**Background**

Our start-up recycles plastics and supplies small workshops and schools that want to mould their own thermoplastic parts. Industrial presses are too large and too dear for them. We need a floor-standing screw moulding machine, and the first units must reach users this year, without waiting for tooling. We plan 24 a year.

**Goals**

- Mould shots of 5 to 100 g in polyethylene and similar plastics, at up to 260 °C and 400 bar. A 100 g shot fills within two minutes.
- Accept the users' self-clamped moulds, up to 12 kg and 160 mm across. Each comes with a holder made to suit the machine. Their sprue seats take a nozzle of 10 mm tip radius and 3 mm bore.
- One person loads, seals and removes a mould, with at most 100 N of hand force to seal it. The filled mould needs a place to cool and be opened.
- Making cost up to €7,500.

**Constraints**

- Width up to 1.8 m, apart from the mains lead. It passes an 0.8 m doorway and works under a 2.2 m ceiling.
- Mass up to 200 kg.
- Supply: 230 V single phase from a 32 A outlet, with a connected load of 4 kW.
- Granules come in 6-litre bottles with a 48 mm neck thread of 3 mm pitch.
- The user's 8-inch tablet (205 x 124 x 10 mm, 5 V, 2 A) shows and sets the process.
- Covers round the hot parts stay below 60 °C.
- If the controls fail, melt pressure is relieved below 550 bar.
- After a stop or a power cut, drive and heating stay off until someone restarts them.
- We have a general fabrication and machine shop with welding, heat treatment and painting, and outside suppliers for castings, mouldings, plating and electronics.

The designer's answer:

**What 400 bar asks for**

A moulding screw can plasticise, then plunge like a piston, or it can simply keep turning and pump the melt into the mould. I size the plunger first. In a 25 mm bore, 100 g of polyethylene melt (0.75 g/cm³) is 133 cm³ over 4.9 cm², a stroke of 270 mm. It also needs a ram of 40 MPa x 491 mm² = 20 kN. Stroke and ram would use up the width and much of the money. I let the screw only rotate. Filling is slower, so thin walls may freeze early, but two minutes a shot leaves time.

The screw is 24.8 mm across with a 25 mm lead and 490 mm of flights. Its channel falls from 4 to 1.6 mm. Drag moves about 0.5 x 74 mm x 20 mm x 1.6 mm = 1.2 cm³ a turn, or 0.9 g. At 101 rpm, 100 g takes 66 s before back-flow.

If the screw does all the melting, at roughly 0.7 kJ/g, it needs 0.9 x 700 / 2π = 100 N m. A 2.2 kW motor gives 14.8 N m x 14 x 0.85 = 176 N m. A 1.5 kW motor would give about 120, with little left for a cold start.

**Folding the drive under the screw**

An upright screw with its nozzle at 1.0 m puts the feed throat 0.6 m higher and the bottle's top another 0.75 m above that: 2.35 m, through the ceiling. A level screw with mould frame, gearbox and motor in line is about 2.3 m long. So the screw lies level at 1,020 mm, the gearbox sits below it, and the motor stands in the base.

The reduction is 2:1 by two V-belts, 3.5:1 in the gearbox and 2:1 by chain. The cost aim decides the gearbox: a rebuilt car unit locked in first gear, good for 120 N m at its input, where the belts bring 30. An industrial reducer would do the same for more money. The belts' side pull isn't what a car's input shaft expects, so an 8 mm bridge across the bell carries a flanged bearing on the shaft's nose. Nuts on four studs raise or lower the motor to tension the belts. A roller on a slotted plate tensions the chain. The motor is three-phase, fed from the single-phase outlet by an inverter, which also sets speed and limits torque.

**Keeping 20 kN out of the frame**

Melt pressure drives the screw back with 20 kN. A roller thrust bearing passes this to the bearing housing. Four M8 x 140 screws tie the housing to the barrel flange, so the force closes on itself and the frame never feels it. Each screw carries 4.9 kN, or 134 MPa on 36.6 mm². At 550 bar it is 6.8 kN, and their preload, still to be set, must exceed that. The barrel is slimmest under pressure at a 45 mm neck round the 25 mm bore, which sees 76 MPa of hoop stress, away from the ports and sensor holes. The two melt ports go 8.5 mm into the 12.5 mm wall before they narrow to a 3 mm bore; the peak stress beside them must be worked out before release, and the ports made shallower if it is too high.

In torsion, the screw is weakest beside its sunk key, where a 16 mm circle is left: 219 MPa at rated torque, 328 at the drive's peak. That needs 42CrMo4 bought quenched and tempered, which yields in shear at about 430. Fatigue at the keyway's notch isn't worked out yet; it may call for a lower torque limit in the inverter.

Screws and barrels are usually nitrided, and barrels honed. Our shop does neither, and another outside supplier for 24 sets a year works against the cost aim. I have the screw's flights induction-hardened and ground here, and hard-chromed by our plater. The barrel starts as hollow bar; its bore is reamed and induction-hardened. The price is 0.2 mm of play.

The unit hangs from an 8 mm plate. Chain pull is 176 N m / 76 mm = 2.3 kN, 39 mm to the left of the plate's middle, which gives 90 N m. The mould's thrust, up to 1.1 kN with the barrel hot and 95 mm above the plate's posts, adds 105 N m. Both lift the nozzle. A 6 mm steel stand, 0.54 m along, hooks over the barrel and holds it down with about 360 N. Its jaw is milled to 50.2 mm so that the 50 mm barrel can slide as it warms.

**Seating the mould before the melt flows**

The mould rides on a sleeve that turns and slides 15 mm on the front tie rod, 128 mm from the nozzle's axis. It backs off the nozzle, then swings over the tray. A linear carriage would need a second guide and would leave the mould in the operator's way.

A hand lever turns a hardened cam, which pushes the thrust rod 17 mm: 15 to bring the mould up, and the rest into two yoke springs. Each spring has a rate of 97 N/mm and ends up 5.6 mm compressed, so the pair gives 1.09 kN. The return springs take 0.25, which leaves 0.84 kN. Melt at 400 bar on the nozzle's 4 mm tip face pushes back with 0.50 kN. The cam ends 3 degrees past centre, so the lever stays shut. The hot barrel grows by about 1.4 mm, which the springs also absorb: they then stand at 18.5 mm and press the mould on with 1.1 kN. They are solid at 15.75. Their ends are ground to leave that room.

The same lever opens a plug cock in the nozzle through two parallel rods. The mould seats by 61 degrees, the cock starts to open at 65, and a pin on the cam lets the screw start from 85. So with a mould in place, no melt flows before it is seated. A ring load cell under the front yoke spring tells the control board that a mould is there.

A sprung saddle pushes the sleeve up with 10.5 N/mm x 14.5 mm = 152 N. Mould and carriage weigh about 137 N, so the spring balances their weight; the rod still takes the tilt, because the mould hangs to the left of the saddle.

**Making two dozen**

At this volume nothing pays for a mould or a die. Frames are sawn S235 tube and angle, drilled in jigs and MIG welded. Where a bolt crosses a frame tube, a welded sleeve carries its pull, because 2 mm walls would cave in; there are 41 of them. Covers, hood and tray are laser-cut sheet, folded where the shape asks for it. The hood's facets are welded along their edges. Pressure parts are turned, some also milled, and the cock, nozzle and breaker plate are ground where they seal. Motor, inverter, heaters, pump, valves, bearings and fans are bought from stock.

**Heat, water and wires**

Three 350 W bands heat the barrel and one of 100 W heats the nozzle. Mineral wool covers the barrel zones, the union nut and the nozzle heater. Water cools the feed block, so granules don't melt in the throat; it runs through 10 mm hoses to a radiator and a tank. A drip pan lies under the feed block's hose joints. Leads that end at the barrel are braided in glass fibre. A partition keeps the mains switches and their leads off the chain.

A contactor feeds inverter and heaters and holds itself in, so a stop or a power cut drops both until the start button is pressed.

**Assembly and service**

The base comes first, then motor and water circuit. The drive frame is bolted on with its gearbox, and the electric panel goes in. Next come the spindle cartridge, feed block, barrel, stand, screw and nozzle, then the hood and chain cover, and last the mould frame, tray, tablet arm and outer covers. The hood's lid lifts off after two screws. The covers in front of the base and the drive guard belts and terminals, and the machine mustn't run without them. They, the two end covers and the hood's hatch are held by screws that need a tool: magnets would let anybody casually bare belts or live terminals. Opening them for service takes longer. Slots 6 mm wide in front of the motor let in its cooling air. For cleaning, barrel and screw slide 170 mm toward the mould together and leave the stand to the front.

**Check against the brief**

- Shots of 5 to 100 g, the largest in two minutes: to be tested; 66 s for 100 g by drag flow alone. Back-flow may take 45% of that flow at most, and has to be worked out for 400 bar.
- 400 bar and 260 °C: sized for both, except the melt ports and the screw's keyway, as above; to be tested hot.
- Relief below 550 bar: not shown yet. A 500 bar rupture plug is specified with a tolerance under 10%, as a full 10% would reach 550. A cooler plug bursts later, so its supplier must confirm the limit for our coolest melt too.
- Moulds: 160 mm met, as 180 clears the bracket. Nozzle met, with 10 mm radius and 3 mm bore. 12 kg: missed until the carriage has its damper; then to be tested by one person, with a holder and its counter spring.
- Hand force: to be tested. I estimate 13 N m, or 86 N at 152 mm.
- Cooling and opening: met by the tray, 600 x 274 mm for a 160 mm mould, and two fans.
- Width: met, 1.53 m, or about 1.66 with the tablet arm stretched out to the right. Doorway: met, 0.70 m over tray and feet. Ceiling: met, 1.77 m to the bottle and just under 2.0 with the tablet arm straight up.
- Mass: open. I estimate 181 kg without the damper, too near 200 to count as met; to be weighed with it.
- Supply: 23 A of 32 by estimate. Inverter 2.7 kW, heaters 1.15 and the rest 0.1 come to just under 4 kW, but on estimated losses; to be measured, and the inverter's limit lowered if it is more.
- Bottle and tablet: met, with a 48 x 3 mm neck thread, and a cradle and 5 V lead for the 205 x 124 x 10 mm tablet.
- Covers below 60 °C: to be tested; I estimate 52 at the hood's nose.
- No self-restart: met.
- Cost: not costed. The car gearbox, the barrel's treatment and the lack of tooling serve it. The parts list must be priced against €7,500 before release.
- First units this year: no tooling holds them up; suppliers' delivery times are still to be asked.

Weak spots: a 12 kg mould asks 12 x 9.81 x 0.128 = 15 N m and falls if let go in mid swing. The machine has only the anchor; the counter spring must come with each mould holder. Before release, the carriage also needs a damper, tested to let a mould without its spring sink to either side slowly enough to pull a hand away; every swing will take longer. Still to be worked out are its drag against those 15 N m, and a mount that brakes the sleeve both ways yet lets it slide 15 mm. The model doesn't have this damper. With the front covers on, the inverter shares the base's air with the motor; how warm it gets in a long run is to be tested.

design.py (build123d, millimetres) builds the pieces and their assembly, and ends with product, the parts list, where each made piece names the folder of its shop programs. Its other words: bodies: what moves as one, the first standing still; joins: how the copies of a body hold; joints: a tree, each at 0 in the pose drawn; holds_by: the pair that keeps a setting, or hand, or load; stops: copies that meet at the end of a range; loops: pins that close a linkage; couples: gears, screws, belts and cables; followers: pushed along until they touch; springs: their two ends; cables: drawn only; order: each copy with the way it comes from, and how far; show: about six seconds of the product at work; yearly: how many are made in a year; spec: the ratings, loads, sizes and flows of such a product; turn: leaves its place by turning; drives: what moves each axis; tools: tool points with their payload; unit: two parts of one bought reducer or screw. Part 1 of 6:

FILE: design.py
import math
from contextlib import contextmanager

from build123d import *


# ---------------------------------------------------------------- sizes
# Stock and standards
WALL, SKIN, COVER_T, LINING_T = 2, 1.2, 0.8, 4
PITCH = {3: 0.5, 4: 0.7, 5: 0.8, 6: 1, 8: 1.25, 10: 1.5, 12: 1.75, 14: 2}
CLEAR = {3: 3.4, 4: 4.5, 5: 5.5, 6: 6.6, 8: 9, 10: 11, 12: 13, 14: 14.5}
FLATS = {4: 7, 5: 8, 6: 10, 8: 13, 10: 16, 12: 18, 14: 21}
NUT_H = {4: 3.2, 5: 4.7, 6: 5.2, 8: 6.8, 10: 8.4, 12: 10.8, 14: 12.8}
NYLOC_H = {4: 5, 5: 6.2, 6: 7, 8: 9.2, 10: 11.4}
HEX_HEAD_H = {5: 3.5, 6: 4, 8: 5.3, 10: 6.4, 14: 8.8}
CAP_HEAD_D = {4: 7, 5: 8.5, 6: 10, 8: 13}
PAN_HEAD = {3: (5.6, 2.4), 4: (8, 3.1), 4.2: (8, 3.4), 5: (9.5, 3.7), 6: (12, 4.6)}
WASHER = {8: (8.4, 16, 1.6), 10: (10.5, 20, 2), 12: (13, 24, 2.5), 14: (15, 28, 2.5)}
TOOTHED = {4: (4.3, 8, 0.5), 6: (6.4, 11, 0.7), 8: (8.4, 15, 0.8)}
PILOT = 3.3  # for ST4.2 tapping screws
CRUSH = {6: 10, 8: 12, 10: 15, 12: 18, 14: 20}
CLINCH_HOLE = 8.7  # for M6
EDGE_BREAK = 0.2  # cut edges of steel sheet are tumbled or brushed so far before painting; they are drawn square

# Base
BASE_L, BASE_Y, BASE_TOP = 1200, 155, 550
PLINTH_TOP, PLINTH_Y, FRAME_INSET = 112, 167, 8
RAIL, PLINTH, OUTRIGGER, BEARER, POST, STRIP = 40, (30, 60), (25, 50), (40, 20), 25, 12
OUTRIGGER_XS, FOOT_Y, FOOT_H, FOOT_DISC_T = (15, 1185), 227, 26, 10
POST_H = BASE_TOP - RAIL - PLINTH_TOP
RAIL_Y, BEARER_Y = BASE_Y - RAIL / 2, PLINTH_Y - PLINTH[0]
CORNER_XS, CENTRE_X, LIP_Z = (38, 1162), 587, 521
CROSS_XS, END_CROSS_X = (28, 597, 965), 1172
DECK_X, DECK_Y, DECK_T, DECK_SCREW_XS = 577, 150, 1.5, (680, 900, 1005, 1130)
DECK_TOP = BASE_TOP + DECK_T
GLAND_AT, GLAND_D, MAINS_LEAD_D, DECK_HOLES, PLUG_AT = (1100, 470), 20, 12, [(642, 92), (1135, 92)], (1590, 374, 32)
EARTH_STUD_Z, PLATE_HOLE = 135, (-96, 742)
BACK_SCREW_ZS, BACK_SCREW_XS, BACK_SCREW_GAUGE, VENT, VENT_PITCH = (170, 480), (42, 538), 34, (6, 80), 16

# Motor, IEC 90L B3: shaft 24 x 50, feet 140 x 125, 56 behind the shoulder
MOTOR_X, MOTOR_Y, MOTOR_Z, MOTOR_H = 579, -35, 316, 90
MOTOR_FOOT_XS, MOTOR_FOOT_Y, MOTOR_FOOT_T = (56, 181), 70, 12
MOTOR_RAIL_YS = (MOTOR_Y - MOTOR_FOOT_Y, MOTOR_Y + MOTOR_FOOT_Y)
MOTOR_RAIL_T, MOTOR_RAIL_RISE, STUD_X, EYE_X, EYE_Z = 6, 72, 860, 541, 172

# Transmission: belts 2:1, gearbox 3.5:1, chain 2:1
PULLEY_X, PULLEY_W, PULLEY_DS, GROOVE_XS = 530, 35, (80, 160), (10, 25)
GEAR_Z, GEAR_RATIO, GEAR_L, GEAR_SPLIT, GEAR_FOOT_X, GEAR_FOOT_YS = 741, 3.5, 480, 300, 420, (-45, 45)
TAIL_BOLTS = [(y, z) for y in (-45, 45) for z in (-50, 8)]
BRIDGE_T, BRIDGE_BOLTS, NOSE_BOLTS, NOSE_D, NOSE_FLANGE_T = 8, [(0, -118), (0, 118)], [(0, -58.5), (0, 58.5)], 30, 13
CHAIN_X, CHAIN_PITCH, TEETH, HUB_X, HUB_L, MAIN_HUB_L = -30, 15.875, (15, 30), -40, 35, 50
PITCH_RS = [CHAIN_PITCH / 2 / math.sin(math.pi / n) for n in TEETH]
TENSIONER_Z, TENSIONER_D, TENSIONER_W, TENSIONER_TRAVEL = 840, 30, 21, 50  # takes up 20 mm of chain

# Drive frame
DRIVE_XS, DRIVE_Y, DRIVE_TOP, TALL_POST_TOP = (5, 575), 150, 925, 953
UPRIGHT, ANGLE, ANGLE_T, PLATE_T = (20, 40), 40, 3, 8
DRIVE_RAIL_X, DRIVE_RAIL_L = DRIVE_XS[0] + UPRIGHT[0], DRIVE_XS[1] - DRIVE_XS[0] - 2 * UPRIGHT[0]
DRIVE_BAY_Y, PLATE_FACE = DRIVE_Y - UPRIGHT[1], DRIVE_XS[0] + PLATE_T
DRIVE_BOLT_XS, HOOD_SCREW_XS, TIE_BOLT_ZS = (85, 495), (60, 150), (575, 941)
STAND_T, STAND_HOOK, STAND_LIP, STAND_PLAY = 6, 46, 14, 0.2
STAND_X = DRIVE_XS[1] - UPRIGHT[0] - STAND_T
WALL_SCREW_AT = (45, 779)
DRIP_XS, DRIP_Y, DRIP_DRAIN_Y = (106, 236), 122, 95

# Screw unit, measured along the machine
AXIS_Z, FEED_X = 1020, 152
SCREW_D, BORE_D, SCREW_LEAD, FLIGHT_W = 24.8, 25, 25, 4
FEED_DEPTH, METER_DEPTH, FLIGHT_PHASE, TIP_CENTRE = 4, 1.6, 2, 4
SHANK_X, COLLAR_FACE, FLIGHT_X, RUN_OUT_W, TAPER_XS, FLIGHT_END, TIP_X = 38, 112, 135, 9, (310, 485), 635, 646
HOUSING_L, HOUSING_D, BEARING_XS, THRUST_X, SEAL_XS, GREASE_X = 92, 110, (22, 76), 48, (13, 93), 58
HOUSING_BOLTS = [(y, z) for y in (-32, 32) for z in (-32, 32)]
SPINDLE_X, BLOCK_X, BLOCK_L, BLOCK_W = -52, PLATE_FACE + HOUSING_L, 100, 90
SOCKET_FLOOR, SOCKET_W, SOCKET_R, THROAT, THROAT_R, THROAT_FLOOR, WATER_Z = 30, 40.4, 4.2, (32, 22), 7, 4, -20
BARREL_X, BARREL_D, BREAKER_X, NOZZLE_X, BARREL_END, COCK_X = 180, 50, 650, 658, 664, 728
BARREL_PILOT, BARREL_THREAD, BARREL_PITCH, BREAKER_D, FLANGE_X, FLANGE_T = 42, 48, 2, 33, BLOCK_X + BLOCK_L + 1, 20
DOG_X, DOG_SEAT, DOG_FLOOR, MELT_PORT_X = 192, (14, 7.2), 17, 637
HEATER_XS, HEATER_L, PROBE_OFFSET, LIMITER_H, LAGGING_XS = (300, 450, 593), 70, 14, 22, (240, 545)
JACKET_D, JACKET_TIP_D, JACKET_HOLE = 94, 70, 22
HEAD_X, HEAD_L, HEAD_AF, NOZZLE_COLLAR_XS, NOZZLE_HEATER_X, NOZZLE_HEATER_L = 650, 29, 60, (665, 671), 695, 25
NOZZLE_D, NOZZLE_AF, NOZZLE_FLAT_XS, TIP_R, PLUG_D, PLUG_FOOT_D, MELT_BORE = 30, 24, (716, 741), 10, 14, 18, 3
CHAIN_LEAN = math.asin((PITCH_RS[1] - PITCH_RS[0]) / (AXIS_Z - GEAR_Z))  # the front strand is the slack one
TENSIONER_AT = (-(PITCH_RS[0] + 7 + TENSIONER_D / 2) / math.cos(CHAIN_LEAN) - (TENSIONER_Z - GEAR_Z) * math.tan(CHAIN_LEAN), TENSIONER_Z)

# Hood: half widths and heights of its inner skin
HOOD_Y, HOOD_TOP, HOOD_FLAT, HOOD_EAVE, SEAM_X = 150, 1142, 92, 1075, 255
CROWN_X, CROWN_FLAT, KINK_X, KINK_Y = 495, 46, 535, 111
NOSE_X, NOSE_Y, NOSE_FLAT, NOSE_H = 712, 52, 26, 47
BAND_ZS, APRON_END_Z, CHIN_Z = (998, 972), 956, 945
CHIN_SCREWS, TAB_T, TAB_L, TAB_SCREW = [(-20, 930), (20, 930)], 3, 25, 15
HATCH_ZS, HANDLE_XS, HANDLE_Z = (1001, 1074), (62, 190), 1035
CHAIN_COVER_X, CHAIN_COVER_Y, CHAIN_COVER_TOP, CHAIN_COVER_BOTTOM = -65, 152, 1144, 552
COVER_POSTS = [(y, 660) for y in (-90, 90)] + [(y, 1105) for y in (-55, 55)]
MAINS_AT, ENABLE_AT, PILOT_LAMP_AT, BREAKER_SCREW_ZS = (-34, 808), (-42, 958), (-42, 608), (770, 995)
STALK_AT, STALK, STALK_T, KEYPAD, KEYPAD_TURN = (-52, -88), (42, 33), 5, (76, 102, 30), 55
KEYPAD_PORT, COVER_EARTH_AT, PARTITION_ZS = (20, -30), (-60, 600), (640, 1100)

# Feed
FEED_TUBE, FEED_TOP, SIGHT_ZS, SIGHT_W = 40, 1393, (1156, 1380), 22
GATE_PLATE, GATE_FLANGE_T, GATE_GAP, GATE_TOP_T, GATE_BOLT_X = (130, 64), 8, 2.5, 4, 56
GATE_R, GATE_W, GATE_T, GATE_HOLE, GATE_TRAVEL = 26, 50, 2, 32, 36
NECK_D, NECK_PITCH, NECK_H, BOTTLE_H, BOTTLE_W, BOTTLE_RIBS = 48, 3, 14, 364, 150, range(135, 320, 29)
NECK_Z = FEED_TOP + GATE_FLANGE_T + GATE_GAP + GATE_TOP_T

# Mould frame
UPRIGHT_XS, ROD_Y, UPRIGHT_TOP, BAR = (615, 1181), 128, 1040, 20
BAY_Y, MID_BAR_Z, FRONT_RAIL_Z, REAR_RAIL_Z, FRAME_BOLT_YS = ROD_Y - UPRIGHT[1] / 2, 805, 800, 822, (-70, 70)
FRAME_OUT = UPRIGHT_XS[1] + UPRIGHT[0] / 2
TIE_ROD_XS, STOP_WASHER_X, COUPLER_X, CROSS_BAR_X, CROSS_BAR_T = (582, 1212), 681, 780, 976, 4
CARRIAGE_XS, COLLAR_L, COLLAR_D, SLEEVE_D, SLEEVE_SEAT, SPRING_RECESS, GUIDE_D, GUIDE_BORE = (699, 960), 37, 50, 30, 8, 19, 20, 15
CARRIAGE_TRAVEL = CARRIAGE_XS[0] - STOP_WASHER_X - 3
CLAMP_XS, CLAMP, CLAMP_GAP, CLAMP_BOLT_Y = (766, 812), (18, 62, 23), 1, 22
YOKE_X, YOKE_W, YOKE_T, YOKE_SPRING_L, YOKE_BOLTS = 1086, 40, 25, 22, [(1104, -22), (1104, 22)]
THRUST_ROD_X, SENSOR_X, SENSOR_W, SENSOR_SCREW_ZS, CELL_T = 876, 1048, 12, (29, 40), 5
CAM_R, CAM_THROW, CAM_PAST_CENTRE, CAM_ZS, CAM_PIN_Z, TAPPET_R, TAPPET_L, TAPPET_AF = 24, 15, 3, (-4, 12), 6.5, 16, 22, 17
FLAG_AT, FLAG_D, FLAG_L, FLAG_TOP, SENSOR_GAP = (-6.5, -25), 5, 16, 15, 0.8  # a lifted lever stops with its cam on the lever plate, short of the sensor
STRUT_X, STRUT_NUT_Z, STRUT_TOP, STRUT_D, ANCHOR_X = 896, 858, 1002, 12, 845
STRUT_L, STRUT_THREAD_L, STRUT_GUIDE_L = 270, 160, 70
LEVER_X, LEVER_Z, LEVER_R, LEVER_RUNS, LEVER_LIFT, LEVER_SWING, SHAFT_D = 1078, 1060, 15, (88, 72), 28, 90, 10
BRACKET_Z, BRACKET_T, BRACKET_BOLT_YS = MID_BAR_Z + BAR / 2, 4, (-11, 11)
ROCKER_Z, ROCKER_T, ROCKER_R, ROCKER_TURN, CROSS_PIN_Z, LINK_DROP = 846, 4, 42, 35, 826, 10.5
SHAFT_HOLE, SHAFT_FOOT, PLUG_PIN_Z, STOP_SCREW_R = SHAFT_D + 0.2, 812, 962, 21

# Tray, fans, shelf and lamp
TRAY_XS, TRAY_YS, TRAY_Z, TRAY_LIP, TRAY_T = (589.5, FRAME_OUT), (-424, -150), 808, 25, 2
LUG_BOLT, TRAY_BOLT_ZS = (-161, 900), (850, 970)
FAN, FAN_T, FAN_FLANGE_T, FAN_HOLES, FAN_Y, FAN_ZS, FAN_SWITCH_Z = 92, 25, 4, 82.5, -232, (861, 1010), 932
FAN_SCREWS = [(FAN_Y + s * FAN_HOLES / 2, z) for s in (-1, 1) for z in (FAN_ZS[0] - FAN_HOLES / 2, FAN_ZS[0] + FAN_HOLES / 2, FAN_ZS[1] - FAN_HOLES / 2)]
BUTTON_Y, BUTTON_ZS, BUTTON_D = -167, (880, 845), 16  # stop and start
REST_X, REST_W, REST_T, REST_H, LATCH_PIVOT = 780, 30, 3, 52, (33.5, -10)
REST_FOOT_Y = 34
SHELF_L, SHELF_T, SHELF_YS, SHELF_Z, SHELF_BOLT_YS, MOUSE_AT = 184, 3, (-72, 130), 793, (-45, 85), (1270, 22)
LAMP_X, LAMP_Y, LAMP_SCREW_ZS = 1180, 108, (25, 130)

# Tablet arm: pivots as (x, z)
ARM_Y, ARM_FOOT_ZS, POST_FROM, POST_LEAN, SOCKET_Z, SOCKET_H = 162, (972, 995), (618, 1012), 20, 1141, 32
SWIVEL_X = POST_FROM[0] + (SOCKET_Z - POST_FROM[1]) * math.tan(math.radians(POST_LEAN))
LINK, LINK_L, LINK_PIN, CHEEK_T, LOWER_ANGLE, UPPER_ANGLE, TABLET_TILT = 10, 330, 165, 1.5, 100, -34, 15
SHOULDER, LOWER_GAP, SPRING_EYE, ELBOW_STEP, UPPER_GAP, TILT_STEP = (669, 1206), (31, -22), (35, 34), (34, 21), (13, -31), (42, -5)
ARM_SPRING_Y, HOOK_REACH, TABLET, TABLET_OUT = 17, 2.6, (205, 10, 124), 40

# Electrics
PANEL_XS, PANEL_ZS, PANEL_Y, PANEL_T, PANEL_POST_XS, PANEL_SCREW_ZS = (72, 480), (135, 460), 30, 1.5, (90, 400), (260, 360)
INVERTER_AT, INVERTER, SHELF_X, SHELF_ZS = (310, 152), (134, 165, 232), 156, (178, 410)
INVERTER_SCREWS = [(x, z) for x in (-55, 55) for z in (15, 215)]
CONTACTOR_AT, RCD_AT, CONTACTOR_SCREWS = (445, 200), (445, 410), [(0, -30), (0, 30)]
FUSES_AT, PANEL_EARTH_AT = [(197, 300), (221, 300)], (255, 440)
UNIT_SCREWS = [(-50, -122), (50, -122)]
SOCKET_X, SOCKET_SCREWS = 287, [(-20, -32), (20, -32), (0, -16)]
RELAY_PLATE_X, RELAY_XS, RELAY_Z, RELAY_SCREW, RELAY_PLATE_T = 320, (-66, -22, 22, 66), 828, 24, 5
BOX_AT, BOX, BOX_T, BOX_LEG_XS = (296, -140, 678), (200, 32, 95), 1.2, (258, 380)
BOARD, BOARD_HOLES, STANDOFF_L = (176, 84, 1.6), [(x, y) for x in (-82, 0, 82) for y in (-35, 35)], 8
TERMINALS = {  # on the board: to the right and upward from its middle
    "relays": (-60, 33), "zone 1": (-34, 33), "zone 2": (-16, 33), "zone 3": (14, 33), "zone 4": (32, 33), "melt": (49, 33), "lever": (67, 33),
    "supply": (-62, -33), "fans": (-46, -33), "ready": (-33, -33), "inverter": (-18, -33), "load cell": (22, -33), "tablet": (55, -33),
}
EARTH_X, EARTH_SCREWS, SILL_SCREW_Z = 125, (-30, 30), 581

# Water
PUMP_AT, PUMP_PORT, PUMP_NECK_D, U_BOLT_Z = (1006, -40, 303), 90, 42, 372
MANIFOLD_Y, MANIFOLD_Z, CROSS_FITTING_X, PIPE_D, PIPE_PITCH = -95, 188, 1108, 21, 1.814  # G1/2
TANK_AT, TANK, TANK_SCREWS = (1035, 100), (180, 90, 310), [(-60, -15), (60, -15)]
RADIATOR_Y = 112

# ---------------------------------------------------------------- materials and finishes
S235, S355, DC01, C45, CRMO = "mild steel S235", "structural steel S355", "steel DC01", "steel C45", "alloy steel 42CrMo4"
BROWN, BEIGE, CREAM, GREY, BLACK = "#4b2722 paint", "#c4bb9f paint", "#f1f0e4 paint", "#74788a paint", "#23272b paint"
ZINC, BRIGHT, NICKEL = "zinc steel", "steel", "chrome"

# ---------------------------------------------------------------- features
CUT = Mode.SUBTRACT
UP, DOWN, RIGHT, LEFT, BACK, FRONT = (0, 0, 1), (0, 0, -1), (1, 0, 0), (-1, 0, 0), (0, 1, 0), (0, -1, 0)
ALONG = {"x": RIGHT, "y": BACK, "z": UP}
SIDES = (-1, 1)
PIECES = {}


def made(name, material, finish, **more):
    """Enters a made piece in the parts list."""
    PIECES[name] = {"folder": name.lower().replace(" ", "_"), "material": material, "finish": finish, **more}
    return lambda function: function


def bought(name, sold_as, finish, grams, **more):
    """Enters a bought piece in the parts list."""
    PIECES[name] = {"bought": sold_as, "finish": finish, "grams": grams, **more}
    return lambda function: function


def thread(d, start, way, length, male=False, pitch=None):
    return {"male": male, "d": d, "pitch": pitch or PITCH[d], "from": list(start), "to": list(Vector(start) + Vector(way) * length)}


def both(half, middle=0):
    return middle - half, middle + half


def polar(radius, angle):
    return radius * math.cos(math.radians(angle)), radius * math.sin(math.radians(angle))


def push(axis, sketch, span, mode=Mode.ADD):
    """Extrudes a sketch over span. Across x it is drawn in (y, z), across y in (x, z), across z in (x, y)."""
    plane = {"x": Plane.YZ.offset(min(span)), "y": Plane.XZ.offset(-min(span)), "z": Plane.XY.offset(min(span))}[axis]
    extrude(plane * sketch, amount=max(span) - min(span), dir=ALONG[axis], mode=mode)


def outline(points, radius=0):
    with BuildSketch(mode=Mode.PRIVATE) as sketch:
        with BuildLine():
            Polyline(*points, close=True)
        make_face()
        if radius:
            fillet(sketch.vertices(), radius)
    return sketch.sketch


def prism(axis, points, span, radius=0, mode=Mode.ADD):
    push(axis, outline(points, radius), span, mode)


def pads(axis, size, span, spots=((0, 0),), radius=0, mode=Mode.ADD):
    """Rectangular pads or pockets, one at each spot."""
    with BuildSketch(mode=Mode.PRIVATE) as sketch:
        with Locations(*spots):
            RectangleRounded(*size, radius) if radius else Rectangle(*size)
    push(axis, sketch.sketch, span, mode)


def block(xs, ys, zs, mode=Mode.ADD):
    pads("z", (abs(xs[1] - xs[0]), abs(ys[1] - ys[0])), zs, [(sum(xs) / 2, sum(ys) / 2)], mode=mode)


def rounds(axis, d, span, spots=((0, 0),), mode=Mode.ADD):
    with BuildSketch(mode=Mode.PRIVATE) as sketch:
        with Locations(*spots):
            Circle(d / 2)
    push(axis, sketch.sketch, span, mode)


def holes(axis, d, span, spots=((0, 0),)):
    rounds(axis, d, span, spots, CUT)


def tapped(axis, d, face, depth, spots=((0, 0),)):
    """Blind threads from a face, with the tap drill three pitches deeper; depth has the sign of its direction."""
    holes(axis, d, (face, face + depth), spots)
    holes(axis, round(d - PITCH[d] + 0.01, 1), (face, face + depth + math.copysign(3 * PITCH[d], depth)), spots)


def hexagon(axis, flats, span, spots=((0, 0),), mode=Mode.ADD):
    with BuildSketch(mode=Mode.PRIVATE) as sketch:
        with Locations(*spots):
            RegularPolygon(flats / 2, 6, major_radius=False)
    push(axis, sketch.sketch, span, mode)


def slot(axis, length, width, span, spot=(0, 0), turn=0, mode=Mode.ADD):
    with BuildSketch(mode=Mode.PRIVATE) as sketch:
        with Locations(spot):
            SlotOverall(length, width, rotation=turn)
    push(axis, sketch.sketch, span, mode)


def tube(axis, size, span, wall=WALL):
    """Rectangular hollow section; its corner radius is twice the wall."""
    with BuildSketch(mode=Mode.PRIVATE) as sketch:
        RectangleRounded(*size, 2 * wall)
        RectangleRounded(size[0] - 2 * wall, size[1] - 2 * wall, wall, mode=CUT)
    push(axis, sketch.sketch, span)


def lobed(axis, centres, radius, span):
    """A plate that wraps a ring of holes by one radius."""
    with BuildSketch(mode=Mode.PRIVATE) as sketch:
        add(outline(centres))
        offset(amount=radius)
    push(axis, sketch.sketch, span)


def stepped(start, *steps, lead=0.5):
    """A lathe profile of (diameter, place) from steps of (diameter, end), chamfered by lead at both ends; a bore's lead is negative."""
    points = []
    for d, end in steps:
        points += [(d, points[-1][1] if points else start), (d, end)]
    (first, _), (last, end) = points[0], points[-1]
    if lead:
        points = [(first - 2 * lead, start), (first, start + abs(lead)), *points[1:-1], (last, end - abs(lead)), (last - 2 * lead, end)]
    return points


def turned(axis, profile, origin=(0, 0, 0), mode=Mode.ADD):
    """Revolves a profile of (diameter, place); a third number is the radius of the arc that leads to that point."""
    points = [(0, profile[0][1])] * bool(profile[0][0]) + list(profile) + [(0, profile[-1][1])] * bool(profile[-1][0])
    with BuildSketch(mode=Mode.PRIVATE) as sketch:
        with BuildLine():
            for a, b in zip(points, points[1:] + points[:1]):
                ends = (a[1], a[0] / 2), (b[1], b[0] / 2)
                RadiusArc(*ends, b[2]) if len(b) > 2 else Line(*ends)
        make_face()
    way = Vector(ALONG.get(axis, axis)).normalized()
    revolve(Plane(origin, x_dir=way, z_dir=Plane((0, 0, 0), z_dir=way).x_dir) * sketch.sketch, Axis(origin, way), mode=mode)


def bent_rod(d, corners, radius):
    """Round stock bent through corners in (x, z)."""
    with BuildLine(mode=Mode.PRIVATE) as path:
        FilletPolyline(*[(x, 0, z) for x, z in corners], radius=radius)
    line = path.wire()
    with BuildSketch(Plane(line @ 0, z_dir=line % 0), mode=Mode.PRIVATE) as section:
        Circle(d / 2)
    sweep(section.sketch, line)


def set_back(facet, hinge, inward, distance):
    """What is left of a facet beyond a distance from its bend line."""
    kept = []
    for a, b in zip(facet, facet[1:] + facet[:1]):
        da, db = (a - hinge).dot(inward) - distance, (b - hinge).dot(inward) - distance
        kept += [a] * (da > -1e-6) + ([a + (b - a) * (da / (da - db))] if min(da, db) < -1e-6 < 1e-6 < max(da, db) else [])
    return kept


def folded(thickness, web, *flanges, radius=None):
    """Sheet metal. web is a flat outline in space; a flange is (number of the facet that carries it, outline), and its first two
    corners lie on the bend line. The outlines are the inner skin of the first bend. The bend radius is one thickness, unless given."""
    radius, facets, normals, solids = radius or thickness, [[Vector(p) for p in web]], [], []
    for parent, corners in flanges:
        facet = [Vector(p) for p in corners]
        hinge, line = facet[0], (facet[1] - facet[0]).normalized()
        back, out = (max((p - hinge - line * (p - hinge).dot(line) for p in f), key=lambda v: v.length).normalized() for f in (facets[parent], facet))
        normals = normals or [(back * out.dot(back) - out).normalized()]
        normal, angle = normals[parent], math.acos(-back.dot(out))
        side = 1 if out.dot(normal) < 0 else -1
        skin = radius if side > 0 else radius + thickness
        distance = skin * math.tan(angle / 2)
        normals.append(normal * math.cos(angle) - back * side * math.sin(angle))
        facets[parent] = set_back(facets[parent], hinge, back, distance)
        facets.append(set_back(facet, hinge, out, distance))
        solids.append((parent, len(facets) - 1, hinge, line, back, out, distance, side * skin))
    for k, (parent, child, hinge, line, back, out, distance, skin) in enumerate(solids):
        runs = [[(p - hinge).dot(line) for p in facets[n] if abs((p - hinge).dot(way) - distance) < 1e-4] for n, way in ((parent, back), (child, out))]
        start, end = max(map(min, runs)), min(map(max, runs))
        centre = hinge + line * start + back * distance - normals[parent] * skin
        spokes = normals[parent], (normals[parent] + normals[child]).normalized(), normals[child]
        near, far = ([centre + spoke * r for spoke in spokes] for r in (skin, skin + thickness))
        rim = [Edge.make_three_point_arc(*near), Edge.make_line(near[2], far[2]), Edge.make_three_point_arc(*far[::-1]), Edge.make_line(far[0], near[0])]
        solids[k] = Solid.extrude(Face(Wire(rim)), line * (end - start))
    add([Solid.extrude(Face(Wire.make_polygon(facet)), normal * thickness) for facet, normal in zip(facets, normals)] + solids)


def wall(a, b, way, height, relief=0):
    """A rectangular flange on the edge from a to b, short of both corners by relief."""
    a, b, rise = Vector(a), Vector(b), Vector(way) * height
    step = (b - a).normalized() * relief
    return [a + step, b - step, b - step + rise, a + step + rise]


def pan(thickness, web, way, height):
    """A web with a flange on every edge."""
    folded(thickness, web, *[(0, wall(a, b, way, height, thickness + 0.4)) for a, b in zip(web, web[1:] + web[:1])])


def strap(thickness, corners, ys):
    """Flat strip between two values of y, bent through corners in (x, z)."""
    facets = [[(a[0], ys[0], a[1]), (a[0], ys[1], a[1]), (b[0], ys[1], b[1]), (b[0], ys[0], b[1])] for a, b in zip(corners, corners[1:])]
    folded(thickness, facets[0], *enumerate(facets[1:]), radius=thickness * (1.5 if thickness > 5 else 1))


def wrap(radii, centre):
    """The figure that a taut band makes round a wheel at the origin and another at centre."""
    heading = math.degrees(math.atan2(centre[1], centre[0]))
    spread = math.degrees(math.acos((radii[0] - radii[1]) / math.hypot(*centre)))
    low = [Vector(polar(radii[0], heading + a)) for a in (spread, 180, -spread)]
    high = [Vector(centre) + Vector(polar(radii[1], heading + a)) for a in (-spread, 0, spread)]
    with BuildSketch(mode=Mode.PRIVATE) as sketch:
        with BuildLine():
            ThreePointArc(*low)
            Line(low[2], high[0])
            ThreePointArc(*high)
            Line(high[2], low[0])
        make_face()
    return sketch.sketch


# ---------------------------------------------------------------- base
@made("Outrigger", S235, BROWN)
def make_outrigger():
    half = OUTRIGGER[1] / 2
    with BuildPart() as p:
        tube("y", OUTRIGGER, both(FOOT_Y + half))
        prism("x", [(-FOOT_Y - half, half), (-FOOT_Y + half, -half), (FOOT_Y - half, -half), (FOOT_Y + half, half)], both(half), mode=Mode.INTERSECT)
    return p.part


LEG_H = PLINTH_TOP - FOOT_H - FOOT_DISC_T


@made("Leg", S235, BROWN)
def make_leg():
    half = OUTRIGGER[1] / 2
    with BuildPart() as p:
        tube("z", OUTRIGGER, (0, LEG_H))
        prism("x", [(-half, 0), (half, 0), (half, LEG_H), (-half, LEG_H - 2 * half)], both(half), mode=Mode.INTERSECT)
    return p.part


@made("Foot disc", S235, BROWN)
def make_foot_disc():
    with BuildPart() as p:
        rounds("z", 78, (0, FOOT_DISC_T))
        holes("z", 10, (0, FOOT_DISC_T))
    return p.part


@bought("Foot", "rubber machine foot 80 x 26, stud M10", "#2c2e33 rubber", 190, threads=[thread(10, (0, 0, FOOT_H), UP, 20, True)])
def make_foot():
    with BuildPart() as p:
        turned("z", stepped(0, (76, 11), (70, 14), (80, FOOT_H), lead=3))
        rounds("z", 10, (FOOT_H, FOOT_H + 20))
    return p.part


@made("Plinth rail", S235, BROWN)
def make_plinth_rail():
    with BuildPart() as p:
        tube("x", PLINTH, both((OUTRIGGER_XS[1] - OUTRIGGER_XS[0] - OUTRIGGER[0]) / 2))
    return p.part


@made("Corner post", S235, BROWN)
def make_corner_post():
    with BuildPart() as p:
        tube("z", PLINTH[::-1], (0, POST_H))
        holes("y", PILOT, (0, PLINTH[0]), [(0, z - PLINTH_TOP) for z in BACK_SCREW_ZS])
        holes("x", PILOT, both(PLINTH[1]), [(0, z - PLINTH_TOP) for z in BACK_SCREW_ZS])  # both ways, so that one post serves all corners
    return p.part


@made("Centre post", S235, BROWN)
def make_centre_post():
    with BuildPart() as p:
        tube("z", (POST, POST), (0, POST_H))
        holes("x", CRUSH[8], both(POST), [(0, EARTH_STUD_Z - PLINTH_TOP)])
        holes("y", PILOT, (0, POST), [(0, z - PLINTH_TOP) for z in BACK_SCREW_ZS])
    return p.part


@made("Panel post", S235, BROWN)
def make_panel_post():
    with BuildPart() as p:
        tube("z", (POST, POST), (0, POST_H))
        holes("y", PILOT, (-POST, 0), [(0, z - PLINTH_TOP) for z in PANEL_SCREW_ZS])
    return p.part


@made("Top rail", S235, BROWN)
def make_top_rail():
    with BuildPart() as p:
        tube("x", (RAIL, RAIL), (FRAME_INSET, BASE_L - FRAME_INSET))
        holes("z", CRUSH[8], both(RAIL), [(x, 0) for x in DRIVE_BOLT_XS])
        holes("z", PILOT, (0, RAIL), [(x, 0) for x in DECK_SCREW_XS])
    return p.part


@made("Top cross", S235, BROWN)
def make_top_cross():
    with BuildPart() as p:
        tube("y", (RAIL, RAIL), both(BASE_Y - RAIL))
    return p.part


@made("End cross", S235, BROWN)
def make_end_cross():
    with BuildPart() as p:
        tube("y", (RAIL, RAIL), both(BASE_Y - RAIL))
        holes("z", CRUSH[6], both(RAIL), [(UPRIGHT_XS[1] - END_CROSS_X, y) for y in FRAME_BOLT_YS])
    return p.part


@made("Panel bearer", S235, BROWN)
def make_panel_bearer():
    with BuildPart() as p:
        tube("y", BEARER, both(BEARER_Y))
    return p.part


@made("Centre bearer", S235, BROWN)
def make_centre_bearer():
    with BuildPart() as p:
        tube("y", BEARER, both(BEARER_Y))
        holes("z", CRUSH[6], both(BEARER[1]), [(0, RADIATOR_Y)])
    return p.part


@made("Stud bearer", S235, BROWN)
def make_stud_bearer():
    with BuildPart() as p:
        tube("y", BEARER, both(BEARER_Y))
        holes("z", CRUSH[6], both(BEARER[1]), [(0, RADIATOR_Y)])
        holes("z", CRUSH[12], both(BEARER[1]), [(0, y) for y in MOTOR_RAIL_YS])
    return p.part


def make_crush_sleeve(d, length):
    with BuildPart() as p:
        rounds("z", CRUSH[d], both(length / 2))
        holes("z", d + 1, both(length / 2))
    return p.part


@made("Cover strip", S235, BROWN)
def make_cover_strip():
    with BuildPart() as p:
        tube("x", (STRIP, STRIP), both(BASE_L / 2 - 2), 1)
    return p.part


@made("Eye lug", S235, BROWN)
def make_eye_lug():
    reach, foot = CENTRE_X - BEARER[0] / 2 - EYE_X, PLINTH_TOP - BEARER[1] - EYE_Z
    with BuildPart() as p:
        prism("y", [(-15, foot), (reach, foot), (reach, foot + 25), (15, 0), (15, 15), (-15, 15)], (0, 6), 2)
        holes("y", CLEAR[10], (0, 6))
    return p.part


@made("Pump hanger", S235, BROWN)
def make_pump_hanger():
    with BuildPart() as p:
        prism("x", [(-36, -15), (36, -15), (36, BASE_TOP - RAIL - U_BOLT_Z), (-36, BASE_TOP - RAIL - U_BOLT_Z)], (-6, 0), 2)
        holes("x", CLEAR[6], (-6, 0), [(s * (PUMP_NECK_D / 2 + 3), 0) for s in SIDES])
    return p.part


@made("Tank plate", S235, BROWN)
def make_tank_plate():
    with BuildPart() as p:
        pads("z", (160, 90), (0, 3), [(0, 9)], 3)
        holes("z", CLEAR[6], (0, 3), TANK_SCREWS)
    return p.part


@made("Socket plate", S235, BROWN)
def make_socket_plate():
    with BuildPart() as p:
        pads("y", (66, 42), (0, 2), [(0, -21)], 2)
        holes("y", CLEAR[4], (0, 2), SOCKET_SCREWS)
    return p.part


@made("Deck", DC01, GREY)
def make_deck():
    with BuildPart() as p:
        block((0, BASE_L - FRAME_INSET - DECK_X), both(DECK_Y), (0, DECK_T))
        holes("z", CLEAR[4], (0, DECK_T), [(x - DECK_X, s * RAIL_Y) for x in DECK_SCREW_XS for s in SIDES])
        holes("z", CLEAR[6], (0, DECK_T), [(UPRIGHT_XS[1] - DECK_X, y) for y in FRAME_BOLT_YS])
        holes("z", 22, (0, DECK_T), [(x - DECK_X, y) for x, y in DECK_HOLES])
    return p.part


@bought("Grommet", "rubber grommet for a 22 hole", "black rubber", 1, material="rubber")
def make_grommet():
    with BuildPart() as p:
        turned("z", stepped(-1.5, (24.5, 0), (22, DECK_T), (26, DECK_T + 1.5)))
        holes("z", 17, both(5))
    return p.part


@bought("Small grommet", "rubber grommet for a 10 hole", "black rubber", 0.3, material="rubber")
def make_small_grommet():
    with BuildPart() as p:
        turned("z", stepped(-1.2, (11.6, 0), (10, SKIN), (14, SKIN + 1.5)))
        holes("z", 6, both(5))
    return p.part


@bought("Plate grommet", "rubber grommet for a 14 hole in 8 plate", "black rubber", 1, material="rubber")
def make_plate_grommet():
    with BuildPart() as p:
        turned("x", stepped(-1.5, (15.6, 0), (14, PLATE_T), (18, PLATE_T + 1.5)))
        holes("x", 10, (-5, PLATE_T + 5))
    return p.part


@made("End cover", DC01, BROWN)
def make_end_cover():
    with BuildPart() as p:
        pads("x", (2 * BASE_Y - 2, BASE_TOP - PLINTH_TOP - 1), (0, COVER_T), radius=2)
        holes("x", CLEAR[4], (0, COVER_T), [(y, z - (BASE_TOP + PLINTH_TOP) / 2) for y in both(BASE_Y - PLINTH[0] / 2) for z in BACK_SCREW_ZS])
    return p.part


@made("Cover lining", "felt", "#7b82a0 felt")
def make_cover_lining():
    with BuildPart() as p:
        pads("x", (2 * (BASE_Y - PLINTH[0]) - 4, POST_H - 4), (0, LINING_T))
    return p.part


@made("Base front cover", DC01, BROWN)
def make_base_front_cover():
    height = LIP_Z - PLINTH_TOP - STRIP - 1
    with BuildPart() as p:
        pads("y", (BASE_L - 2 * FRAME_INSET, height), (0, COVER_T), [(BASE_L / 2, height / 2)], 2)
        holes("y", CLEAR[4], (0, COVER_T), [(x, z - PLINTH_TOP - STRIP) for x in (*CORNER_XS, CENTRE_X) for z in BACK_SCREW_ZS])
        pads("y", VENT, (0, COVER_T), [(x, z) for x in range(620, 840, VENT_PITCH) for z in (70, 310)], mode=CUT)
    return p.part


@made("Base back cover", DC01, BROWN)
def make_base_back_cover():
    with BuildPart() as p:
        add(make_base_front_cover())
        holes("y", GLAND_D, (0, COVER_T), [(GLAND_AT[0], GLAND_AT[1] - PLINTH_TOP - STRIP)])
    return p.part


# ---------------------------------------------------------------- drive frame
ANGLE_SECTION = [(0, 0), (ANGLE, 0), (ANGLE, ANGLE_T), (ANGLE_T, ANGLE_T), (ANGLE_T, ANGLE), (0, ANGLE)]
GAUGE = DRIVE_Y - RAIL_Y
DRIVE_MID = sum(DRIVE_XS) / 2
APRON_SCREW_XS = [2 * DRIVE_MID - x for x in HOOD_SCREW_XS]


def mirrored(xs):
    """Places along a drive rail from its middle, both ways, so that one rail serves front and rear."""
    return [(x, GAUGE) for x in sorted({s * (x - DRIVE_MID) for x in xs for s in SIDES})]


@made("Front sill", S235, BROWN)
def make_front_sill():
    with BuildPart() as p:
        add(make_rear_sill())
        holes("y", CLEAR[4], (0, ANGLE_T), [(x - DRIVE_MID, SILL_SCREW_Z - BASE_TOP) for x in (*BOX_LEG_XS, *(EARTH_X + e for e in EARTH_SCREWS))])
    return p.part


@made("Rear sill", S235, BROWN)
def make_rear_sill():
    with BuildPart() as p:
        prism("x", ANGLE_SECTION, both(DRIVE_RAIL_L / 2))
        holes("z", CLEAR[8], (0, ANGLE_T), mirrored(DRIVE_BOLT_XS))
        holes("y", 3, (0, ANGLE_T), [(x - DRIVE_MID, BACK_SCREW_GAUGE) for x in BACK_SCREW_XS])
    return p.part


@made("Drive rail", S235, BROWN)
def make_drive_rail():
    with BuildPart() as p:
        prism("x", ANGLE_SECTION, both(DRIVE_RAIL_L / 2))
        holes("z", CLEAR[4], (0, ANGLE_T), mirrored(HOOD_SCREW_XS))
        holes("y", 3, (0, ANGLE_T), [(x - DRIVE_MID, BACK_SCREW_GAUGE) for x in BACK_SCREW_XS])
    return p.part


@made("Short post", S235, BROWN)
def make_short_post():
    with BuildPart() as p:
        tube("z", UPRIGHT, (0, DRIVE_TOP - BASE_TOP))
    return p.part


@made("Tall post", S235, BROWN)
def make_tall_post():
    with BuildPart() as p:
        tube("z", UPRIGHT, (0, TALL_POST_TOP - BASE_TOP))
        holes("x", CRUSH[8], both(UPRIGHT[0]), [(ROD_Y - DRIVE_Y + UPRIGHT[1] / 2, z - BASE_TOP) for z in TIE_BOLT_ZS])
    return p.part


@made("Gearbox bearer", S235, BROWN)
def make_gearbox_bearer():
    with BuildPart() as p:
        tube("y", (RAIL, RAIL), both(DRIVE_Y - ANGLE_T))
        holes("z", CRUSH[10], both(RAIL), [(0, y) for y in GEAR_FOOT_YS])
    return p.part


@made("Bearing plate", S235, BROWN)
def make_bearing_plate():  # carries the gearbox's tail and the spindle housing
    gear = GEAR_Z - AXIS_Z
    half = [(DRIVE_BAY_Y, gear - 100), (DRIVE_BAY_Y, DRIVE_TOP - AXIS_Z), (68, 100)]
    with BuildPart() as p:
        prism("x", half + [(-y, z) for y, z in half[::-1]], (0, PLATE_T), 4)
        holes("x", 66, (0, PLATE_T))
        holes("x", 52, (0, PLATE_T), [(0, gear)])
        holes("x", CLEAR[8], (0, PLATE_T), HOUSING_BOLTS + [(y, gear + z) for y, z in TAIL_BOLTS])
        holes("x", 6, (0, PLATE_T), [(y, z - AXIS_Z) for y, z in COVER_POSTS])
        holes("x", 14, (0, PLATE_T), [(PLATE_HOLE[0], PLATE_HOLE[1] - AXIS_Z)])
        slot("x", TENSIONER_TRAVEL + CLEAR[8], CLEAR[8], (0, PLATE_T), (TENSIONER_AT[0] + TENSIONER_TRAVEL / 2, TENSIONER_Z - AXIS_Z), mode=CUT)
    return p.part


@made("Barrel stand", S235, "blackened steel")
def make_barrel_stand(milling_stock=0):  # its hook holds the barrel down against the mould's thrust and the chain's pull, and lets it slide as it warms
    top, jaw = DRIVE_TOP - AXIS_Z, BARREL_D + STAND_PLAY - 2 * milling_stock
    foot = [(DRIVE_Y - 6, top + 5), (DRIVE_Y - 6, top + 28)]
    hook = [(STAND_HOOK, top + 28), (STAND_HOOK, 20), (20, STAND_HOOK), (-STAND_LIP, STAND_HOOK), (-STAND_LIP, 28), (0, 21), (0, -21), (-26, -21), (-55, top + 28)]
    with BuildPart() as p:
        prism("x", foot + hook + [(-y, z) for y, z in foot[::-1]], (0, STAND_T), 3)
        slot("x", 3 * jaw, jaw, (0, STAND_T), (-jaw, 0), mode=CUT)
        holes("x", CLEAR[8], (0, STAND_T), [(s * ROD_Y, TIE_BOLT_ZS[1] - AXIS_Z) for s in SIDES])
    return p.part


@made("End wall", DC01, BROWN)
def make_end_wall():
    half = [(DRIVE_Y, 0), (DRIVE_Y, TALL_POST_TOP - BASE_TOP)]
    with BuildPart() as p:
        prism("x", half + [(-y, z) for y, z in half[::-1]], (0, SKIN), 6)
        holes("x", CLEAR[8], (0, SKIN), [(s * ROD_Y, z - BASE_TOP) for s in SIDES for z in TIE_BOLT_ZS])
        pads("x", (8, 60), (0, SKIN), [(s * DRIVE_Y, TALL_POST_TOP - BASE_TOP) for s in SIDES], mode=CUT)
        holes("x", PILOT, (0, SKIN), [(y, z - BASE_TOP) for y, z in CHIN_SCREWS])
        holes("x", CLEAR[6], (0, SKIN), [(WALL_SCREW_AT[0], WALL_SCREW_AT[1] - BASE_TOP)])
    return p.part


@made("Drip pan", DC01, BROWN)
def make_drip_pan():  # under the feed block's hose joints, with its corners welded shut; it drains behind the gear panel
    left, right = DRIP_XS
    with BuildPart() as p:
        pan(SKIN, [(left, -DRIP_Y, SKIN), (right, -DRIP_Y, SKIN), (right, DRIP_Y, SKIN), (left, DRIP_Y, SKIN)], UP, 14)
        holes("z", 16, both(3), [(FEED_X, DRIP_DRAIN_Y)])
    return p.part


DRIVE_BACK_SCREWS = [(x - DRIVE_MID, s * ((DRIVE_TOP - BASE_TOP) / 2 - BACK_SCREW_GAUGE)) for x in BACK_SCREW_XS for s in SIDES]


@made("Drive back cover", DC01, BROWN)
def make_drive_back_cover():
    with BuildPart() as p:
        pads("y", (DRIVE_XS[1] - DRIVE_XS[0], DRIVE_TOP - BASE_TOP), (0, COVER_T), radius=2)
        holes("y", CLEAR[4], (0, COVER_T), DRIVE_BACK_SCREWS)
        pads("y", VENT, (0, COVER_T), [(x, 95) for x in range(-160, 161, VENT_PITCH)], mode=CUT)
    return p.part


@made("Drive front cover", DC01, BROWN)
def make_drive_front_cover():  # its larger holes clear the screw heads on the sill
    with BuildPart() as p:
        pads("y", (DRIVE_XS[1] - DRIVE_XS[0], DRIVE_TOP - BASE_TOP), (0, COVER_T), radius=2)
        holes("y", CLEAR[4], (0, COVER_T), DRIVE_BACK_SCREWS)
        holes("y", 10, (0, COVER_T), [(x - DRIVE_MID, SILL_SCREW_Z - (BASE_TOP + DRIVE_TOP) / 2) for x in (*BOX_LEG_XS, *(EARTH_X + e for e in EARTH_SCREWS))])
    return p.part


# ---------------------------------------------------------------- hood, drawn about the screw axis
def on_plane(corners, x, y):
    """The point over (x, y) in the plane through three corners."""
    a, b, c = map(Vector, corners)
    normal = (b - a).cross(c - a)
    return x, y, a.Z - (normal.X * (x - a.X) + normal.Y * (y - a.Y)) / normal.Z


def sided(side, *points):
    return [(x, side * y, z) for x, y, z in points]


def vault(thickness, edge, slope, *flanges):
    """A web between an edge and its mirror image, with a sloping flange down each side."""
    folded(thickness, sided(1, *edge) + sided(-1, *edge[::-1]), *[(0, sided(s, *edge, *slope)) for s in SIDES], *flanges)


ROOF, EAVE, SKIRT, HOOD_END = HOOD_TOP - AXIS_Z, HOOD_EAVE - AXIS_Z, DRIVE_TOP - AXIS_Z, DRIVE_XS[1] + SKIN
SEAM_TOP, SEAM_EAVE, SEAM_FOOT = (SEAM_X, HOOD_FLAT, ROOF), (SEAM_X, HOOD_Y, EAVE), (SEAM_X, HOOD_Y, BAND_ZS[0] - AXIS_Z)
CROWN, NOSE_TOP, NOSE_BOTTOM = (CROWN_X, CROWN_FLAT, ROOF), (NOSE_X, NOSE_FLAT, NOSE_H), (NOSE_X, NOSE_FLAT, -NOSE_H)
KINK_EAVE, KINK_FOOT = on_plane((SEAM_TOP, SEAM_EAVE, CROWN), KINK_X, KINK_Y), (KINK_X, KINK_Y, BAND_ZS[1] - AXIS_Z)
NOSE_EAVE = on_plane((CROWN, KINK_EAVE, NOSE_TOP), NOSE_X, NOSE_Y)
APRON_END = (HOOD_END, HOOD_Y, APRON_END_Z - AXIS_Z)
LEDGE = (SEAM_FOOT, KINK_FOOT, APRON_END)
JOWL = on_plane(LEDGE, HOOD_END + 2, KINK_Y + (NOSE_Y - KINK_Y) * (HOOD_END + 2 - KINK_X) / (NOSE_X - KINK_X))
CHIN = (HOOD_END, 72, CHIN_Z - AXIS_Z)
NOSE_FOOT = on_plane((CHIN, JOWL, NOSE_BOTTOM), NOSE_X, NOSE_Y)
HATCH_MID = ((DRIVE_XS[0] + SEAM_X) / 2, sum(HATCH_ZS) / 2)
HATCH_WINDOW, HATCH_SCREW_XS = (200, 50), both(112, HATCH_MID[0])
SEAM_MID, SEAM_WAY = (Vector(SEAM_TOP) + Vector(SEAM_EAVE)) / 2, (Vector(SEAM_EAVE) - Vector(SEAM_TOP)).normalized()
SLOPE_OUT, LID_OUT = Vector(RIGHT).cross(SEAM_WAY), (Vector(CROWN) - Vector(SEAM_TOP)).cross(SEAM_WAY).normalized()
LID_SCREWS = [SEAM_MID + (SEAM_WAY.cross(LID_OUT) + SEAM_WAY * s) * TAB_SCREW for s in SIDES]  # in the rear slope


@made("Rear hood", DC01, BROWN)
def make_rear_hood():
    xs = DRIVE_XS[0], SEAM_X - 0.6
    half = [(HOOD_FLAT, ROOF), (HOOD_Y, EAVE), (HOOD_Y, SKIRT + SKIN), (HOOD_Y - 24, SKIRT + SKIN)]
    panel = lambda a, b: [(xs[0], *a), (xs[1], *a), (xs[1], *b), (xs[0], *b)]
    flanges = [(3 * n + k if k else 0, sided(s, *panel(half[k], half[k + 1]))) for n, s in enumerate(SIDES) for k in range(3)]
    with BuildPart() as p:
        folded(SKIN, panel(half[0], (-HOOD_FLAT, ROOF)), *flanges)
        pads("z", (FEED_TUBE + 1, FEED_TUBE + 1), both(5, ROOF), [(FEED_X, 0)], 3, CUT)
        pads("y", HATCH_WINDOW, both(5, -HOOD_Y), [(HATCH_MID[0], HATCH_MID[1] - AXIS_Z)], 3, CUT)
        holes("y", PILOT, both(5, -HOOD_Y), [(x, HATCH_MID[1] - AXIS_Z) for x in HATCH_SCREW_XS])
        holes("z", PILOT, both(5, SKIRT), [(x, s * RAIL_Y) for x in HOOD_SCREW_XS for s in SIDES])
    return p.part


@made("Hood roof", DC01, BROWN)
def make_hood_roof():
    with BuildPart() as p:
        vault(SKIN, (SEAM_TOP, CROWN), (KINK_EAVE, SEAM_EAVE))
        for screw in LID_SCREWS:
            turned(tuple(LID_OUT), stepped(-1, (CLEAR[4], 3), lead=0), screw, CUT)
    return p.part

@made("Hood tab", S235, BROWN)
def make_hood_tab():  # under each slope of the rear hood, for the lid to lie on
    bend = SLOPE_OUT.get_angle(LID_OUT)
    knee, (cos, sin) = -TAB_T * math.tan(math.radians(bend / 2)), polar(1, bend)
    with BuildPart() as p:
        strap(TAB_T, [(-TAB_L, -TAB_T), (knee, -TAB_T), (knee + TAB_L * cos, -TAB_T - TAB_L * sin)], both(TAB_L))
        for s in SIDES:
            turned((sin, 0, cos), stepped(-TAB_T - 1, (4, 1), lead=0), (TAB_SCREW * cos, s * TAB_SCREW, -TAB_SCREW * sin), CUT)
    return p.part


@made("Nose roof", DC01, BROWN)
def make_nose_roof():
    with BuildPart() as p:
        vault(SKIN, (CROWN, NOSE_TOP), (NOSE_EAVE, KINK_EAVE))
    return p.part


@made("Nose chin", DC01, BROWN)
def make_nose_chin():
    with BuildPart() as p:
        vault(SKIN, (CHIN, NOSE_BOTTOM), (NOSE_FOOT, JOWL), (0, wall(CHIN, *sided(-1, CHIN), DOWN, 24, 12)))
        holes("x", CLEAR[4], both(3, HOOD_END), [(y, z - AXIS_Z) for y, z in CHIN_SCREWS])
    return p.part


@made("Front cheek", DC01, CREAM)
def make_front_cheek():
    with BuildPart() as p:
        folded(SKIN, sided(-1, SEAM_EAVE, KINK_EAVE, KINK_FOOT, SEAM_FOOT), (0, sided(-1, KINK_FOOT, KINK_EAVE, NOSE_EAVE, NOSE_FOOT, JOWL)))
    return p.part


@made("Rear cheek", DC01, CREAM)
def make_rear_cheek():
    with BuildPart() as p:
        mirror(make_front_cheek(), Plane.XZ)
    return p.part


@made("Front apron", DC01, BROWN)
def make_front_apron():
    stand_off = SKIN + 0.5  # the lid drops in behind the ledge
    (start, foot_end, heel), toe = [(x, HOOD_Y, SKIRT + SKIN) for x in (SEAM_X, STAND_X - 14, HOOD_END)], HOOD_END - 2
    cheek_y = lambda x: HOOD_Y + (KINK_Y - HOOD_Y) * (x - SEAM_X) / (KINK_X - SEAM_X) + stand_off
    ledge = [on_plane(LEDGE, x, y) for x, y in ((SEAM_X + 35, HOOD_Y), (toe, HOOD_Y), (toe, JOWL[1] + stand_off + 1.3), (KINK_X, KINK_Y + stand_off), (SEAM_X + 35, cheek_y(SEAM_X + 35)))]
    with BuildPart() as p:
        end = wall(*sided(-1, (HOOD_END, HOOD_Y, heel[2] + 2), (HOOD_END, HOOD_Y, APRON_END[2] - 2)), BACK, 45)
        folded(SKIN, sided(-1, start, heel, APRON_END, SEAM_FOOT), (0, sided(-1, *ledge)), (0, end), (0, wall(*sided(-1, start, foot_end), BACK, 24)))
        slot("x", 30 + CLEAR[8], CLEAR[8], both(3, HOOD_END), (15 - ROD_Y, TIE_BOLT_ZS[1] - AXIS_Z), mode=CUT)
        holes("z", PILOT, both(5, SKIRT), [(x, -RAIL_Y) for x in APRON_SCREW_XS])
    return p.part


@made("Rear apron", DC01, BROWN)
def make_rear_apron():
    with BuildPart() as p:
        mirror(make_front_apron(), Plane.XZ)
    return p.part


@made("Nose plate", "stainless steel 304", "stainless steel")
def make_nose_plate():
    half = [corner[1:] for corner in (NOSE_BOTTOM, NOSE_FOOT, NOSE_EAVE, NOSE_TOP)]
    with BuildPart() as p:
        prism("x", half + [(-y, z) for y, z in half[::-1]], (-SKIN, 0))
        holes("x", 37, (-SKIN, 0))
    return p.part


@made("Hatch", DC01, CREAM)
def make_hatch():
    with BuildPart() as p:
        pads("y", (SEAM_X - DRIVE_XS[0] - 2, HATCH_ZS[1] - HATCH_ZS[0]), (-COVER_T, 0), radius=2)
        holes("y", CLEAR[4], (-COVER_T, 0), [(x - HATCH_MID[0], HANDLE_Z - HATCH_MID[1]) for x in HANDLE_XS] + [(x - HATCH_MID[0], 0) for x in HATCH_SCREW_XS])
    return p.part


HANDLE_HALF = (HANDLE_XS[1] - HANDLE_XS[0]) / 2


@bought("Bow handle", "die-cast bow handle, 128 centres", "#e9dfc0 plastic", 30, threads=[thread(4, (s * HANDLE_HALF, 0, 0), FRONT, 8) for s in SIDES])
def make_bow_handle():
    with BuildPart() as p:
        with BuildSketch(Plane.XY.offset(-6)):
            with BuildLine():
                ThreePointArc((-HANDLE_HALF - 8, -5), (0, -27), (HANDLE_HALF + 8, -5))
                ThreePointArc((-HANDLE_HALF + 8, -4), (0, -19), (HANDLE_HALF - 8, -4))
                for s in SIDES:
                    Polyline((s * (HANDLE_HALF + 8), -5), (s * (HANDLE_HALF + 8), 0), (s * (HANDLE_HALF - 8), 0), (s * (HANDLE_HALF - 8), -4))
            make_face()
        extrude(amount=12)
        fillet(p.edges().filter_by(GeomType.CIRCLE), 2.5)
        holes("y", 4, (-8, 0), [(s * HANDLE_HALF, 0) for s in SIDES])
    return p.part


@made("Chain cover", DC01, BROWN)
def make_chain_cover():
    half = [(CHAIN_COVER_Y - 25, CHAIN_COVER_BOTTOM), (CHAIN_COVER_Y, CHAIN_COVER_BOTTOM + 14), (CHAIN_COVER_Y, HOOD_EAVE), (HOOD_FLAT + 8, CHAIN_COVER_TOP)]
    web = [(0, y, z - AXIS_Z) for y, z in half + [(-y, z) for y, z in half[::-1]]]
    spot = lambda at: [(at[0] - CHAIN_COVER_X, at[1] - AXIS_Z)]
    front = both(3, -CHAIN_COVER_Y)
    with BuildPart() as p:
        pan(SKIN, web, RIGHT, DRIVE_XS[0] - CHAIN_COVER_X - 0.5)
        pads("y", (36.2, 45.2), front, spot(MAINS_AT), mode=CUT)  # DIN 43880 cut-outs
        pads("y", (18.2, 45.2), front, spot(ENABLE_AT), mode=CUT)
        holes("y", 8.2, front, spot(PILOT_LAMP_AT))
        holes("x", CLEAR[6], both(3), [(y, z - AXIS_Z) for y, z in COVER_POSTS])
        holes("x", CLEAR[4], both(3), [(BREAKER_BACK + 14, z - AXIS_Z) for z in BREAKER_SCREW_ZS] + [(COVER_EARTH_AT[0], COVER_EARTH_AT[1] - AXIS_Z)])
        holes("z", 10, both(3, CHAIN_COVER_TOP - AXIS_Z), [(STALK_AT[0] - CHAIN_COVER_X, STALK_AT[1] + 20)])
    return p.part


BREAKER_DEPTH = 50
BREAKER_BACK = BREAKER_DEPTH - CHAIN_COVER_Y


@made("Breaker keeper", DC01, BROWN)
def make_breaker_keeper():  # also walls the switches and their leads off from the chain
    edge = lambda zs: [(0, 0, z - AXIS_Z) for z in zs]
    depth = DRIVE_XS[0] - CHAIN_COVER_X - 2
    with BuildPart() as p:
        folded(SKIN, wall(*edge(PARTITION_ZS), RIGHT, depth), (0, wall(*edge((BREAKER_SCREW_ZS[0] - 12, BREAKER_SCREW_ZS[1] + 12)), BACK, 22)))
        slot("y", 96, 24, both(3), (depth, PLATE_HOLE[1] - AXIS_Z), mode=CUT)
        holes("x", PILOT, both(3), [(14 - SKIN, z - AXIS_Z) for z in BREAKER_SCREW_ZS])
    return p.part


@made("Keypad stalk", S355, BROWN)
def make_keypad_stalk():
    with BuildPart() as p:
        strap(STALK_T, [(45, 0), (0, 0), (-STALK[0], STALK[1]), (-STALK[0] - 32, STALK[1])], both(9))
    return p.part


@made("Keypad case", DC01, BROWN)
def make_keypad_case():
    w, h, depth = KEYPAD
    with BuildPart() as p:
        pan(SKIN, [(-w / 2, 0, -h / 2), (w / 2, 0, -h / 2), (w / 2, 0, h / 2), (-w / 2, 0, h / 2)], FRONT, depth)
        holes("y", CLEAR[4], both(3), [(0, s * 35) for s in SIDES])
        holes("y", 10, both(3), [KEYPAD_PORT])
    return p.part


# ---------------------------------------------------------------- motor and transmission
MOTOR = "induction motor IEC 90L B3, 4 poles, 230 V 2.2 kW 8.7 A, 1420 rpm"
GEARBOX = "rebuilt car gearbox locked in first gear, 3.5:1, 120 N m in, shaft ends reground and keyed"
NOSE_BEARING = "flanged ball bearing unit UCFL206, bore 30, with set screws"
KEY_L, MAIN_KEY_L = 28, 45  # DIN 6885 A
MOTOR_KEY_X, INPUT_KEY_X, HUB_KEY_X, MAIN_KEY_X = -30, PULLEY_X + 13, HUB_X + HUB_L / 2 + 1, HUB_X + MAIN_HUB_L / 2 + 1
